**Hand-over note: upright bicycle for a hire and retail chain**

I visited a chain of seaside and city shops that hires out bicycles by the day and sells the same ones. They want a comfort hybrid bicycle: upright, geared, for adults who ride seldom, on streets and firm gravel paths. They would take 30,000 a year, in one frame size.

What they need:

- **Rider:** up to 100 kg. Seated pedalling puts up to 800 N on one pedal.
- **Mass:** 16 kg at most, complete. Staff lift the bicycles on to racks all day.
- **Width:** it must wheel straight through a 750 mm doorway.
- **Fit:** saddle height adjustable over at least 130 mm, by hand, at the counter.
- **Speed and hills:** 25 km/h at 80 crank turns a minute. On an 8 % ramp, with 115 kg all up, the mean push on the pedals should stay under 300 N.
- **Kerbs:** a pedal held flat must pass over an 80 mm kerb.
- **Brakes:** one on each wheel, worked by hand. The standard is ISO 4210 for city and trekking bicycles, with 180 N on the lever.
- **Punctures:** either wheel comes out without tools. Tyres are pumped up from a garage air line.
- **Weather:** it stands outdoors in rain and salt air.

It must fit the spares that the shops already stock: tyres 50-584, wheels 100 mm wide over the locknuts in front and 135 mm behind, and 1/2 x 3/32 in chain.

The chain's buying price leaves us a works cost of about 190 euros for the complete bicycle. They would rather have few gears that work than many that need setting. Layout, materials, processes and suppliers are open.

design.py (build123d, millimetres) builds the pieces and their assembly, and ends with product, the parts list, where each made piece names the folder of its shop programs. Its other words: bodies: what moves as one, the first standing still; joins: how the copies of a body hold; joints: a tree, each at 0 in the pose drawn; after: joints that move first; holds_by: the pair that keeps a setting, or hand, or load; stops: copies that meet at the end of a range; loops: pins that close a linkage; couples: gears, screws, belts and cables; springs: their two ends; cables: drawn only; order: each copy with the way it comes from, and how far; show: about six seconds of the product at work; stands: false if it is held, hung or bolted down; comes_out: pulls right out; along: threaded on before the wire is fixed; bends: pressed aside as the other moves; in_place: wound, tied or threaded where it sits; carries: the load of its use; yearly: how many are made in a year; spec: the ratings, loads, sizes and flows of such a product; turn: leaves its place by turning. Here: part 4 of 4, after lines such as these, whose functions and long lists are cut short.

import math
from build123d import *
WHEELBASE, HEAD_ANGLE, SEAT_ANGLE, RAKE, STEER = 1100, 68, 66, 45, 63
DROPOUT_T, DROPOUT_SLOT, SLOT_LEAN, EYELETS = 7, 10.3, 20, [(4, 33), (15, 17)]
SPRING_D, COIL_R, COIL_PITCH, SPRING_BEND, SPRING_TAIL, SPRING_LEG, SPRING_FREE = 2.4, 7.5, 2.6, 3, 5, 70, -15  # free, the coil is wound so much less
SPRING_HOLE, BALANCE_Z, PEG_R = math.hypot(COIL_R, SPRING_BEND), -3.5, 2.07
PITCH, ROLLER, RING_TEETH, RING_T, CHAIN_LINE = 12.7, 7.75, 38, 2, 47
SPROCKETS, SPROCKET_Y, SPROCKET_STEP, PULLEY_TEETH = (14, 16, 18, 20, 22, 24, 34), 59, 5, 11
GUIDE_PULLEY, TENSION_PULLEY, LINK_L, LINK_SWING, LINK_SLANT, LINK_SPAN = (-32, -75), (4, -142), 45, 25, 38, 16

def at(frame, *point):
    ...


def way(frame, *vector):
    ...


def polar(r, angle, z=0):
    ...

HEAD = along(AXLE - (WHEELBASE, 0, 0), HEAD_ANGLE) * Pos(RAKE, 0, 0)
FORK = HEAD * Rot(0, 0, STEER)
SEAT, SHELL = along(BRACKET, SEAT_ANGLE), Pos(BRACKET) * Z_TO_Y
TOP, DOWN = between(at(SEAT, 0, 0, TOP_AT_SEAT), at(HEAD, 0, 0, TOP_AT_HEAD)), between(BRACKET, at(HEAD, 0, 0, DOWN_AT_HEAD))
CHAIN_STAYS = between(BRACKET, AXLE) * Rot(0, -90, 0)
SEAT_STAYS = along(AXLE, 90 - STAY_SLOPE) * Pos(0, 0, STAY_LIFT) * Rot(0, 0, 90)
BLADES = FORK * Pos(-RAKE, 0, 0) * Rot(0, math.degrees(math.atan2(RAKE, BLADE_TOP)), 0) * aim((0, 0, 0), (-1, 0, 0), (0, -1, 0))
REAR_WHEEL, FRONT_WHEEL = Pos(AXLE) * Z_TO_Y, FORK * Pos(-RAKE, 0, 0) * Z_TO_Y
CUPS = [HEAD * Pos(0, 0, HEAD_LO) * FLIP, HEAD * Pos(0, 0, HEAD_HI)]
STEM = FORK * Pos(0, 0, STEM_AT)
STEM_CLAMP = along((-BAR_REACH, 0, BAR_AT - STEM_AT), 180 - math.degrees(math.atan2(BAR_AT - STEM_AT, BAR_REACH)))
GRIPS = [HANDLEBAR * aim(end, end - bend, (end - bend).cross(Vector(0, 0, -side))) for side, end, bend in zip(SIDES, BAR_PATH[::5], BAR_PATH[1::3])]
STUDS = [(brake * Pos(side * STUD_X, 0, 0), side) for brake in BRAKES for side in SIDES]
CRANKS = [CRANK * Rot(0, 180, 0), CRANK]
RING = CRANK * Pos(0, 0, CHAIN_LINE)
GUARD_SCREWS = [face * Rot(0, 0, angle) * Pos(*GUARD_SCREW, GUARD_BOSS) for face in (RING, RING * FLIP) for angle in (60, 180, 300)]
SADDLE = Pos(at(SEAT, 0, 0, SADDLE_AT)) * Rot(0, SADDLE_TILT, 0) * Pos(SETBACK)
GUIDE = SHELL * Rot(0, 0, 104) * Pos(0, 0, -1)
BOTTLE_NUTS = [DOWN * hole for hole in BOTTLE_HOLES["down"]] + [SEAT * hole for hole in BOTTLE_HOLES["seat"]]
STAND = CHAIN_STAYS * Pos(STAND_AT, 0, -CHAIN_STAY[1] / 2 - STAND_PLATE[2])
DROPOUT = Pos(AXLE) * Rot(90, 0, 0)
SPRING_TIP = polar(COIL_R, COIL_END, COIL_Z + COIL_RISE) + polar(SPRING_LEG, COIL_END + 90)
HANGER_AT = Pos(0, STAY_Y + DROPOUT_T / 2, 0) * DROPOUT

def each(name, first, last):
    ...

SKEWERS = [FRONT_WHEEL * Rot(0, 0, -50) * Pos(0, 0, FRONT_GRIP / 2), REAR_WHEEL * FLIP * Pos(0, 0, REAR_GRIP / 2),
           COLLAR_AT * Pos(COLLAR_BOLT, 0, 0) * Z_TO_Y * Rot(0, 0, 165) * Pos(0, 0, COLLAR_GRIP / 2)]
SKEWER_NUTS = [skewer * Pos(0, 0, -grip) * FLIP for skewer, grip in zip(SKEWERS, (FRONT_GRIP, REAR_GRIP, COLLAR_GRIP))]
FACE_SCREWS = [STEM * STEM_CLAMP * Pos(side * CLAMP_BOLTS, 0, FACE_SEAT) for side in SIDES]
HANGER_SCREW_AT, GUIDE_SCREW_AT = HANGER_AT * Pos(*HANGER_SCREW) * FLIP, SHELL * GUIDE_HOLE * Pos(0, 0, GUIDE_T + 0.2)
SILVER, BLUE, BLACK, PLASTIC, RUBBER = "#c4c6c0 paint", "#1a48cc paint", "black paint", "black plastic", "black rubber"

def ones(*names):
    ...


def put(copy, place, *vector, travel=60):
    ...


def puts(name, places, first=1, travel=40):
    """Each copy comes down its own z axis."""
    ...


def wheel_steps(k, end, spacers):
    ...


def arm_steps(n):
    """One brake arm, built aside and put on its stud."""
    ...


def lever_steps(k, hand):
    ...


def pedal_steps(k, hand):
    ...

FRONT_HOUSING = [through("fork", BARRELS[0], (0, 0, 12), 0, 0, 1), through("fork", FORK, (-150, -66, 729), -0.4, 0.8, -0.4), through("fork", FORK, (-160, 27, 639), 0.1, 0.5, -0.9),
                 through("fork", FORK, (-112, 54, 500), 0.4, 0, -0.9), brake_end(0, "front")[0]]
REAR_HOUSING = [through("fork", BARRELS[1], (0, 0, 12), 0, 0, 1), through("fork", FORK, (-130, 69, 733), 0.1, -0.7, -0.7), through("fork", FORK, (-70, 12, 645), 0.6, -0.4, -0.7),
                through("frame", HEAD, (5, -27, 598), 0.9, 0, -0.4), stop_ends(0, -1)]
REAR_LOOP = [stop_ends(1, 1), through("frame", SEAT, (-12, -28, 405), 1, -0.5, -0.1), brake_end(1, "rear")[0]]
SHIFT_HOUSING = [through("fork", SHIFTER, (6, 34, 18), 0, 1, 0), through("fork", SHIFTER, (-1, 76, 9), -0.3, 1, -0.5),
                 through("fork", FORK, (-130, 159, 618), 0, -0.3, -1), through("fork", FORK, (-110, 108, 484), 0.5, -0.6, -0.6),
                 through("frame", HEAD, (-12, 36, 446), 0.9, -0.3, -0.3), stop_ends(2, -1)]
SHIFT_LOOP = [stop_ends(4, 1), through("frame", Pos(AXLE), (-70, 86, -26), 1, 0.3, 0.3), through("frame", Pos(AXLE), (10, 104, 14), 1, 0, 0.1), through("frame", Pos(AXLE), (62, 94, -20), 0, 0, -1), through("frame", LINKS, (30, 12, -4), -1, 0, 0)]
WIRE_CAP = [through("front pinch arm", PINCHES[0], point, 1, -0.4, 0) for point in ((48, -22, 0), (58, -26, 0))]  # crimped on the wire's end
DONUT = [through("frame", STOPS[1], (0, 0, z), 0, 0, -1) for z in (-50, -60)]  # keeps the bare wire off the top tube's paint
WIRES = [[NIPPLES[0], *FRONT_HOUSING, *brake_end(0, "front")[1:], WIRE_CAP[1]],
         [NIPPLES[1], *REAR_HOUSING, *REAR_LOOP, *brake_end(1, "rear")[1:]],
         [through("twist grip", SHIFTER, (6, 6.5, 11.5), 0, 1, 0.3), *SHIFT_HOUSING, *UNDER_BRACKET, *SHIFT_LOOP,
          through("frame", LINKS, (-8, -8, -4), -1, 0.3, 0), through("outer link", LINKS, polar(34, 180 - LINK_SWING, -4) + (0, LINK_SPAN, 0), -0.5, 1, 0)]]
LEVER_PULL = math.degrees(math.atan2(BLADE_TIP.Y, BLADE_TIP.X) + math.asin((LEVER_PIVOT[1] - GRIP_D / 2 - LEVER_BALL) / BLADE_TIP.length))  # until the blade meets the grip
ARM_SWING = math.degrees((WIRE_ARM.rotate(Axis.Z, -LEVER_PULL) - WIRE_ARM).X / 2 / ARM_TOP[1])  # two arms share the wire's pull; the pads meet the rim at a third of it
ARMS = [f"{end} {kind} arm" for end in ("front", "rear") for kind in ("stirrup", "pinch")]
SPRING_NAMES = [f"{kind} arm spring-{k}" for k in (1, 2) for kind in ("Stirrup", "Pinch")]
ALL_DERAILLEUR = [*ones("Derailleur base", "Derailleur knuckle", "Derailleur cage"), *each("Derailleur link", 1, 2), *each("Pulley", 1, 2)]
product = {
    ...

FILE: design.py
    "bends": [*[[f"Boot-{k}", f"Pinch arm-{k}"] for k in (1, 2)],
              *[[f"Brake pad-{n}", f"Rim-{(n + 1) // 2}"] for n in range(1, 5)]],
    "couples": [{"follows": "rear wheel", "drive": "cranks", "between": ["Sprockets-1", "Chainring-1"], "belt": "Chain-1"},  # in top gear, through the pawls
                *[{"follows": f"{name} pulley", "drive": "cranks", "between": [f"Pulley-{k}", "Chainring-1"], "belt": "Chain-1"} for k, name in ((1, "guide"), (2, "tension"))],
                *[{"follows": body, "drive": ("left lever", "right lever")[n // 2], "ratio": ARM_SWING / LEVER_PULL, "cable": True} for n, body in enumerate(ARMS)],
                {"follows": "outer link", "drive": "shift", "ratio": 2 * LINK_SWING / 100, "cable": True}],
    "springs": [{"copy": name, "from": ["fork" if n < 2 else "frame", at(stud, 0, -SPRING_HOLE, -SPRING_TAIL)], "to": [body, at(stud, side * SPRING_TIP.X, SPRING_TIP.Y, SPRING_TIP.Z)]}
                for n, (name, body, (stud, side)) in enumerate(zip(SPRING_NAMES, ARMS, STUDS))],
    "cables": [*[{"d": 5, "finish": PLASTIC, "through": run} for run in (FRONT_HOUSING, REAR_HOUSING, REAR_LOOP)],
               *[{"d": 4, "finish": PLASTIC, "through": run} for run in (SHIFT_HOUSING, SHIFT_LOOP)],
               *[{"d": d, "finish": "stainless steel", "through": run} for d, run in zip((1.6, 1.6, 1.2), WIRES)],
               {"d": 2.8, "finish": "aluminium", "through": WIRE_CAP}, {"d": 4.5, "finish": RUBBER, "through": DONUT}],
    "stands": False,  # it has no stand: its rider or a wall holds it up
    "carries": [{"on": ["Saddle pad-1"], "newtons": 1100}],

    "spec": {"grams": 14500, "loads": [{"on": "Pedal body-1", "newtons": 1500, "way": [0, 0, -1]}, {"joint": "left lever", "newtons": 180}, {"joint": "right lever", "newtons": 180}],
             "work": [{"drive": "left lever", "by": "hand", "out": "front pinch arm", "travel": ARM_SWING, "newtons": 15000}]},
    "order": [
        {"put": ["Bracket shell-1"]}, put("Seat tube-1", SEAT, 0, 0, 1), put("Down tube-1", DOWN, 0, 0, 1), put("Top tube-1", TOP, 0, 0, 1), put("Head tube-1", HEAD, -1, 0, 0),
        *[put(f"Chain stay-{k}", CHAIN_STAYS, 1, 0, 0) for k in (1, 2)], put("Left seat stay-1", SEAT_STAYS, -1, -1, 0), put("Right seat stay-1", SEAT_STAYS, 1, -1, 0),
        put("Stay bridge-1", SEAT_STAYS, 0, -1, 0, travel=260), put("Stand plate-1", STAND, 0, 0, -1), put("Left dropout-1", SHELL, 1, 0, -1), put("Right dropout-1", SHELL, 1, 0, 1),
        *puts("Rear boss", [stud for stud, _ in STUDS[2:]]), *[{"put": [f"Cable stop-{k}"], "from": [0, 0, -1], "travel": 30} for k in range(1, 6)],
        *puts("Rivet nut", BOTTLE_NUTS, travel=20), *puts("Bottle screw", BOTTLE_NUTS, travel=20), *puts("Head cup", CUPS),
        put("Hanger-1", HANGER_AT, 0, 0, -1), *puts("Hanger screw", [HANGER_SCREW_AT]), put("Cable guide-1", GUIDE, 1, 0, 0), *puts("Guide screw", [GUIDE_SCREW_AT]),
        {"group": "fork", "steps": [
            {"put": ["Steerer-1"]}, put("Crown sleeve-1", FORK, 0, 0, -1), put("Right fork blade-1", BLADES, -1, 0, 0), put("Left fork blade-1", BLADES, 1, 0, 0),
            *[put(f"Fork end-{k}", BLADES, 0, -1, 0) for k in (1, 2)], put("Right fork boss-1", BLADES, 0, 0, 1), put("Left fork boss-1", BLADES, 0, 0, 1),
            put("Crown race-1", FORK, 0, 0, 1, travel=310)]},
        put("Ball ring-1", HEAD, 0, 0, -1), put("@fork", HEAD, 0, 0, -1, travel=310), *[put(name, HEAD, 0, 0, 1) for name in ("Ball ring-2", *ones("Top race", "Keyed washer", "Head locknut"))],
        put("Bracket cartridge-1", SHELL, 0, 0, 1, travel=130) | {"put": ones("Bracket cartridge", "Bracket spindle")}, put("Bracket cup-1", SHELL, 0, 0, -1),
        {"group": "chainset", "steps": [{"put": ["Chainring-1"]}, put("Chain guard-1", RING, 0, 0, 1), put("Chain guard-2", RING, 0, 0, -1), *puts("Guard screw", GUARD_SCREWS), put("Right crank-1", RING, 0, 0, 1)]},
        put("@chainset", SHELL, 0, 0, 1), put("Left crank-1", SHELL, 0, 0, -1), *puts("Crank bolt", CRANKS),
        {"group": "front wheel", "steps": wheel_steps(1, "Front", each("Front spacer", 1, 2))},
        {"group": "rear wheel", "steps": [*wheel_steps(2, "Rear", ones("Left rear spacer", "Right rear spacer")), put("Spoke guard-1", REAR_WHEEL, 0, 0, 1),
                                          put("Sprockets-1", REAR_WHEEL, 0, 0, 1) | {"put": ones("Freewheel body", "Sprockets")}]},
        put("@front wheel", BLADES, 0, -1, 0, travel=380), {"put": ["@rear wheel"], "path": [way(DROPOUT, *polar(22, 270 - SLOT_LEAN)), [0, 0, -700]]},
        put("Front skewer-1", SKEWERS[0], 0, 0, 1, travel=130), put("Rear skewer-1", SKEWERS[1], 0, 0, 1, travel=170), *puts("Skewer nut", SKEWER_NUTS[:2]),
        *[step for n in range(1, 5) for step in arm_steps(n)],
        {"put": ALL_DERAILLEUR, "path": [[0, 9, 0], [0, 0, -120]]}, {"put": ["Chain-1"], "in_place": "threaded"},
        {"group": "stem", "steps": [{"put": ["Stem-1"]}, put("Stem bolt-1", STEM, 0, 0, 1, travel=200), put("Wedge-1", STEM, 0, 0, -1)]},
        {"group": "bar", "steps": [{"put": ["Handlebar-1"]}, {"put": ["Bar sleeve-1"], "along": "Handlebar-1"}]},  # slid on while the tube is still straight
        put("@stem", STEM, 0, 0, 1, travel=140), put("@bar", STEM * STEM_CLAMP, 0, 0, 1), put("Face plate-1", STEM * STEM_CLAMP, 0, 0, 1), *puts("Face screw", FACE_SCREWS),
        *lever_steps(1, "Left"), *lever_steps(2, "Right"), put("Twist grip-1", GRIPS[1], 0, 0, 1, travel=140) | {"put": ones("Shifter housing", "Twist grip")},
        put("Left grip-1", GRIPS[0], 0, 0, 1, travel=130), put("Right grip-1", GRIPS[1], 0, 0, 1, travel=80),
        put("Seat collar-1", SEAT, 0, 0, 1), put("Collar lever-1", SKEWERS[2], 0, 0, 1),
        {"group": "saddle", "steps": [{"put": ["Saddle shell-1"]}, put("Saddle pad-1", SADDLE, 0, 0, 1), *[put(name, SADDLE, 0, 0, -1) for name in (
            *each("Bumper", 1, 2), *ones("Rail clamp", "Saddle rail", "Nose washer", "Nose screw"), *each("Bumper screw", 1, 2))]]},
        {"group": "post", "steps": [{"put": ["Seatpost-1"]}, put("Post head-1", SEAT, 0, 0, 1)]}, put("@post", SEAT, 0, 0, 1, travel=190), put("Skewer nut-3", SKEWER_NUTS[2], 0, 0, 1),
        put("Cradle-1", SADDLE, 0, 0, 1), put("@saddle", SADDLE, 0, 0, 1), put("Saddle washer-1", SADDLE, 0, 0, -1, travel=30), put("Saddle bolt-1", SADDLE, 0, 0, -1, travel=55),
        *pedal_steps(1, "Left"), *pedal_steps(2, "Right"),
    ],
    "show": [{"move": {"steer": -STEER}, "seconds": 1.2}, {"move": {"cranks": 360, "front wheel": 360 * RING_TEETH / SPROCKETS[0], "left pedal": 360, "right pedal": 360}, "seconds": 3.6, "steady": True},
             {"move": {"left lever": 0.7 * LEVER_PULL, "right lever": 0.7 * LEVER_PULL}, "seconds": 0.7}, {"move": {"left lever": 0, "right lever": 0}, "seconds": 0.5}],
}
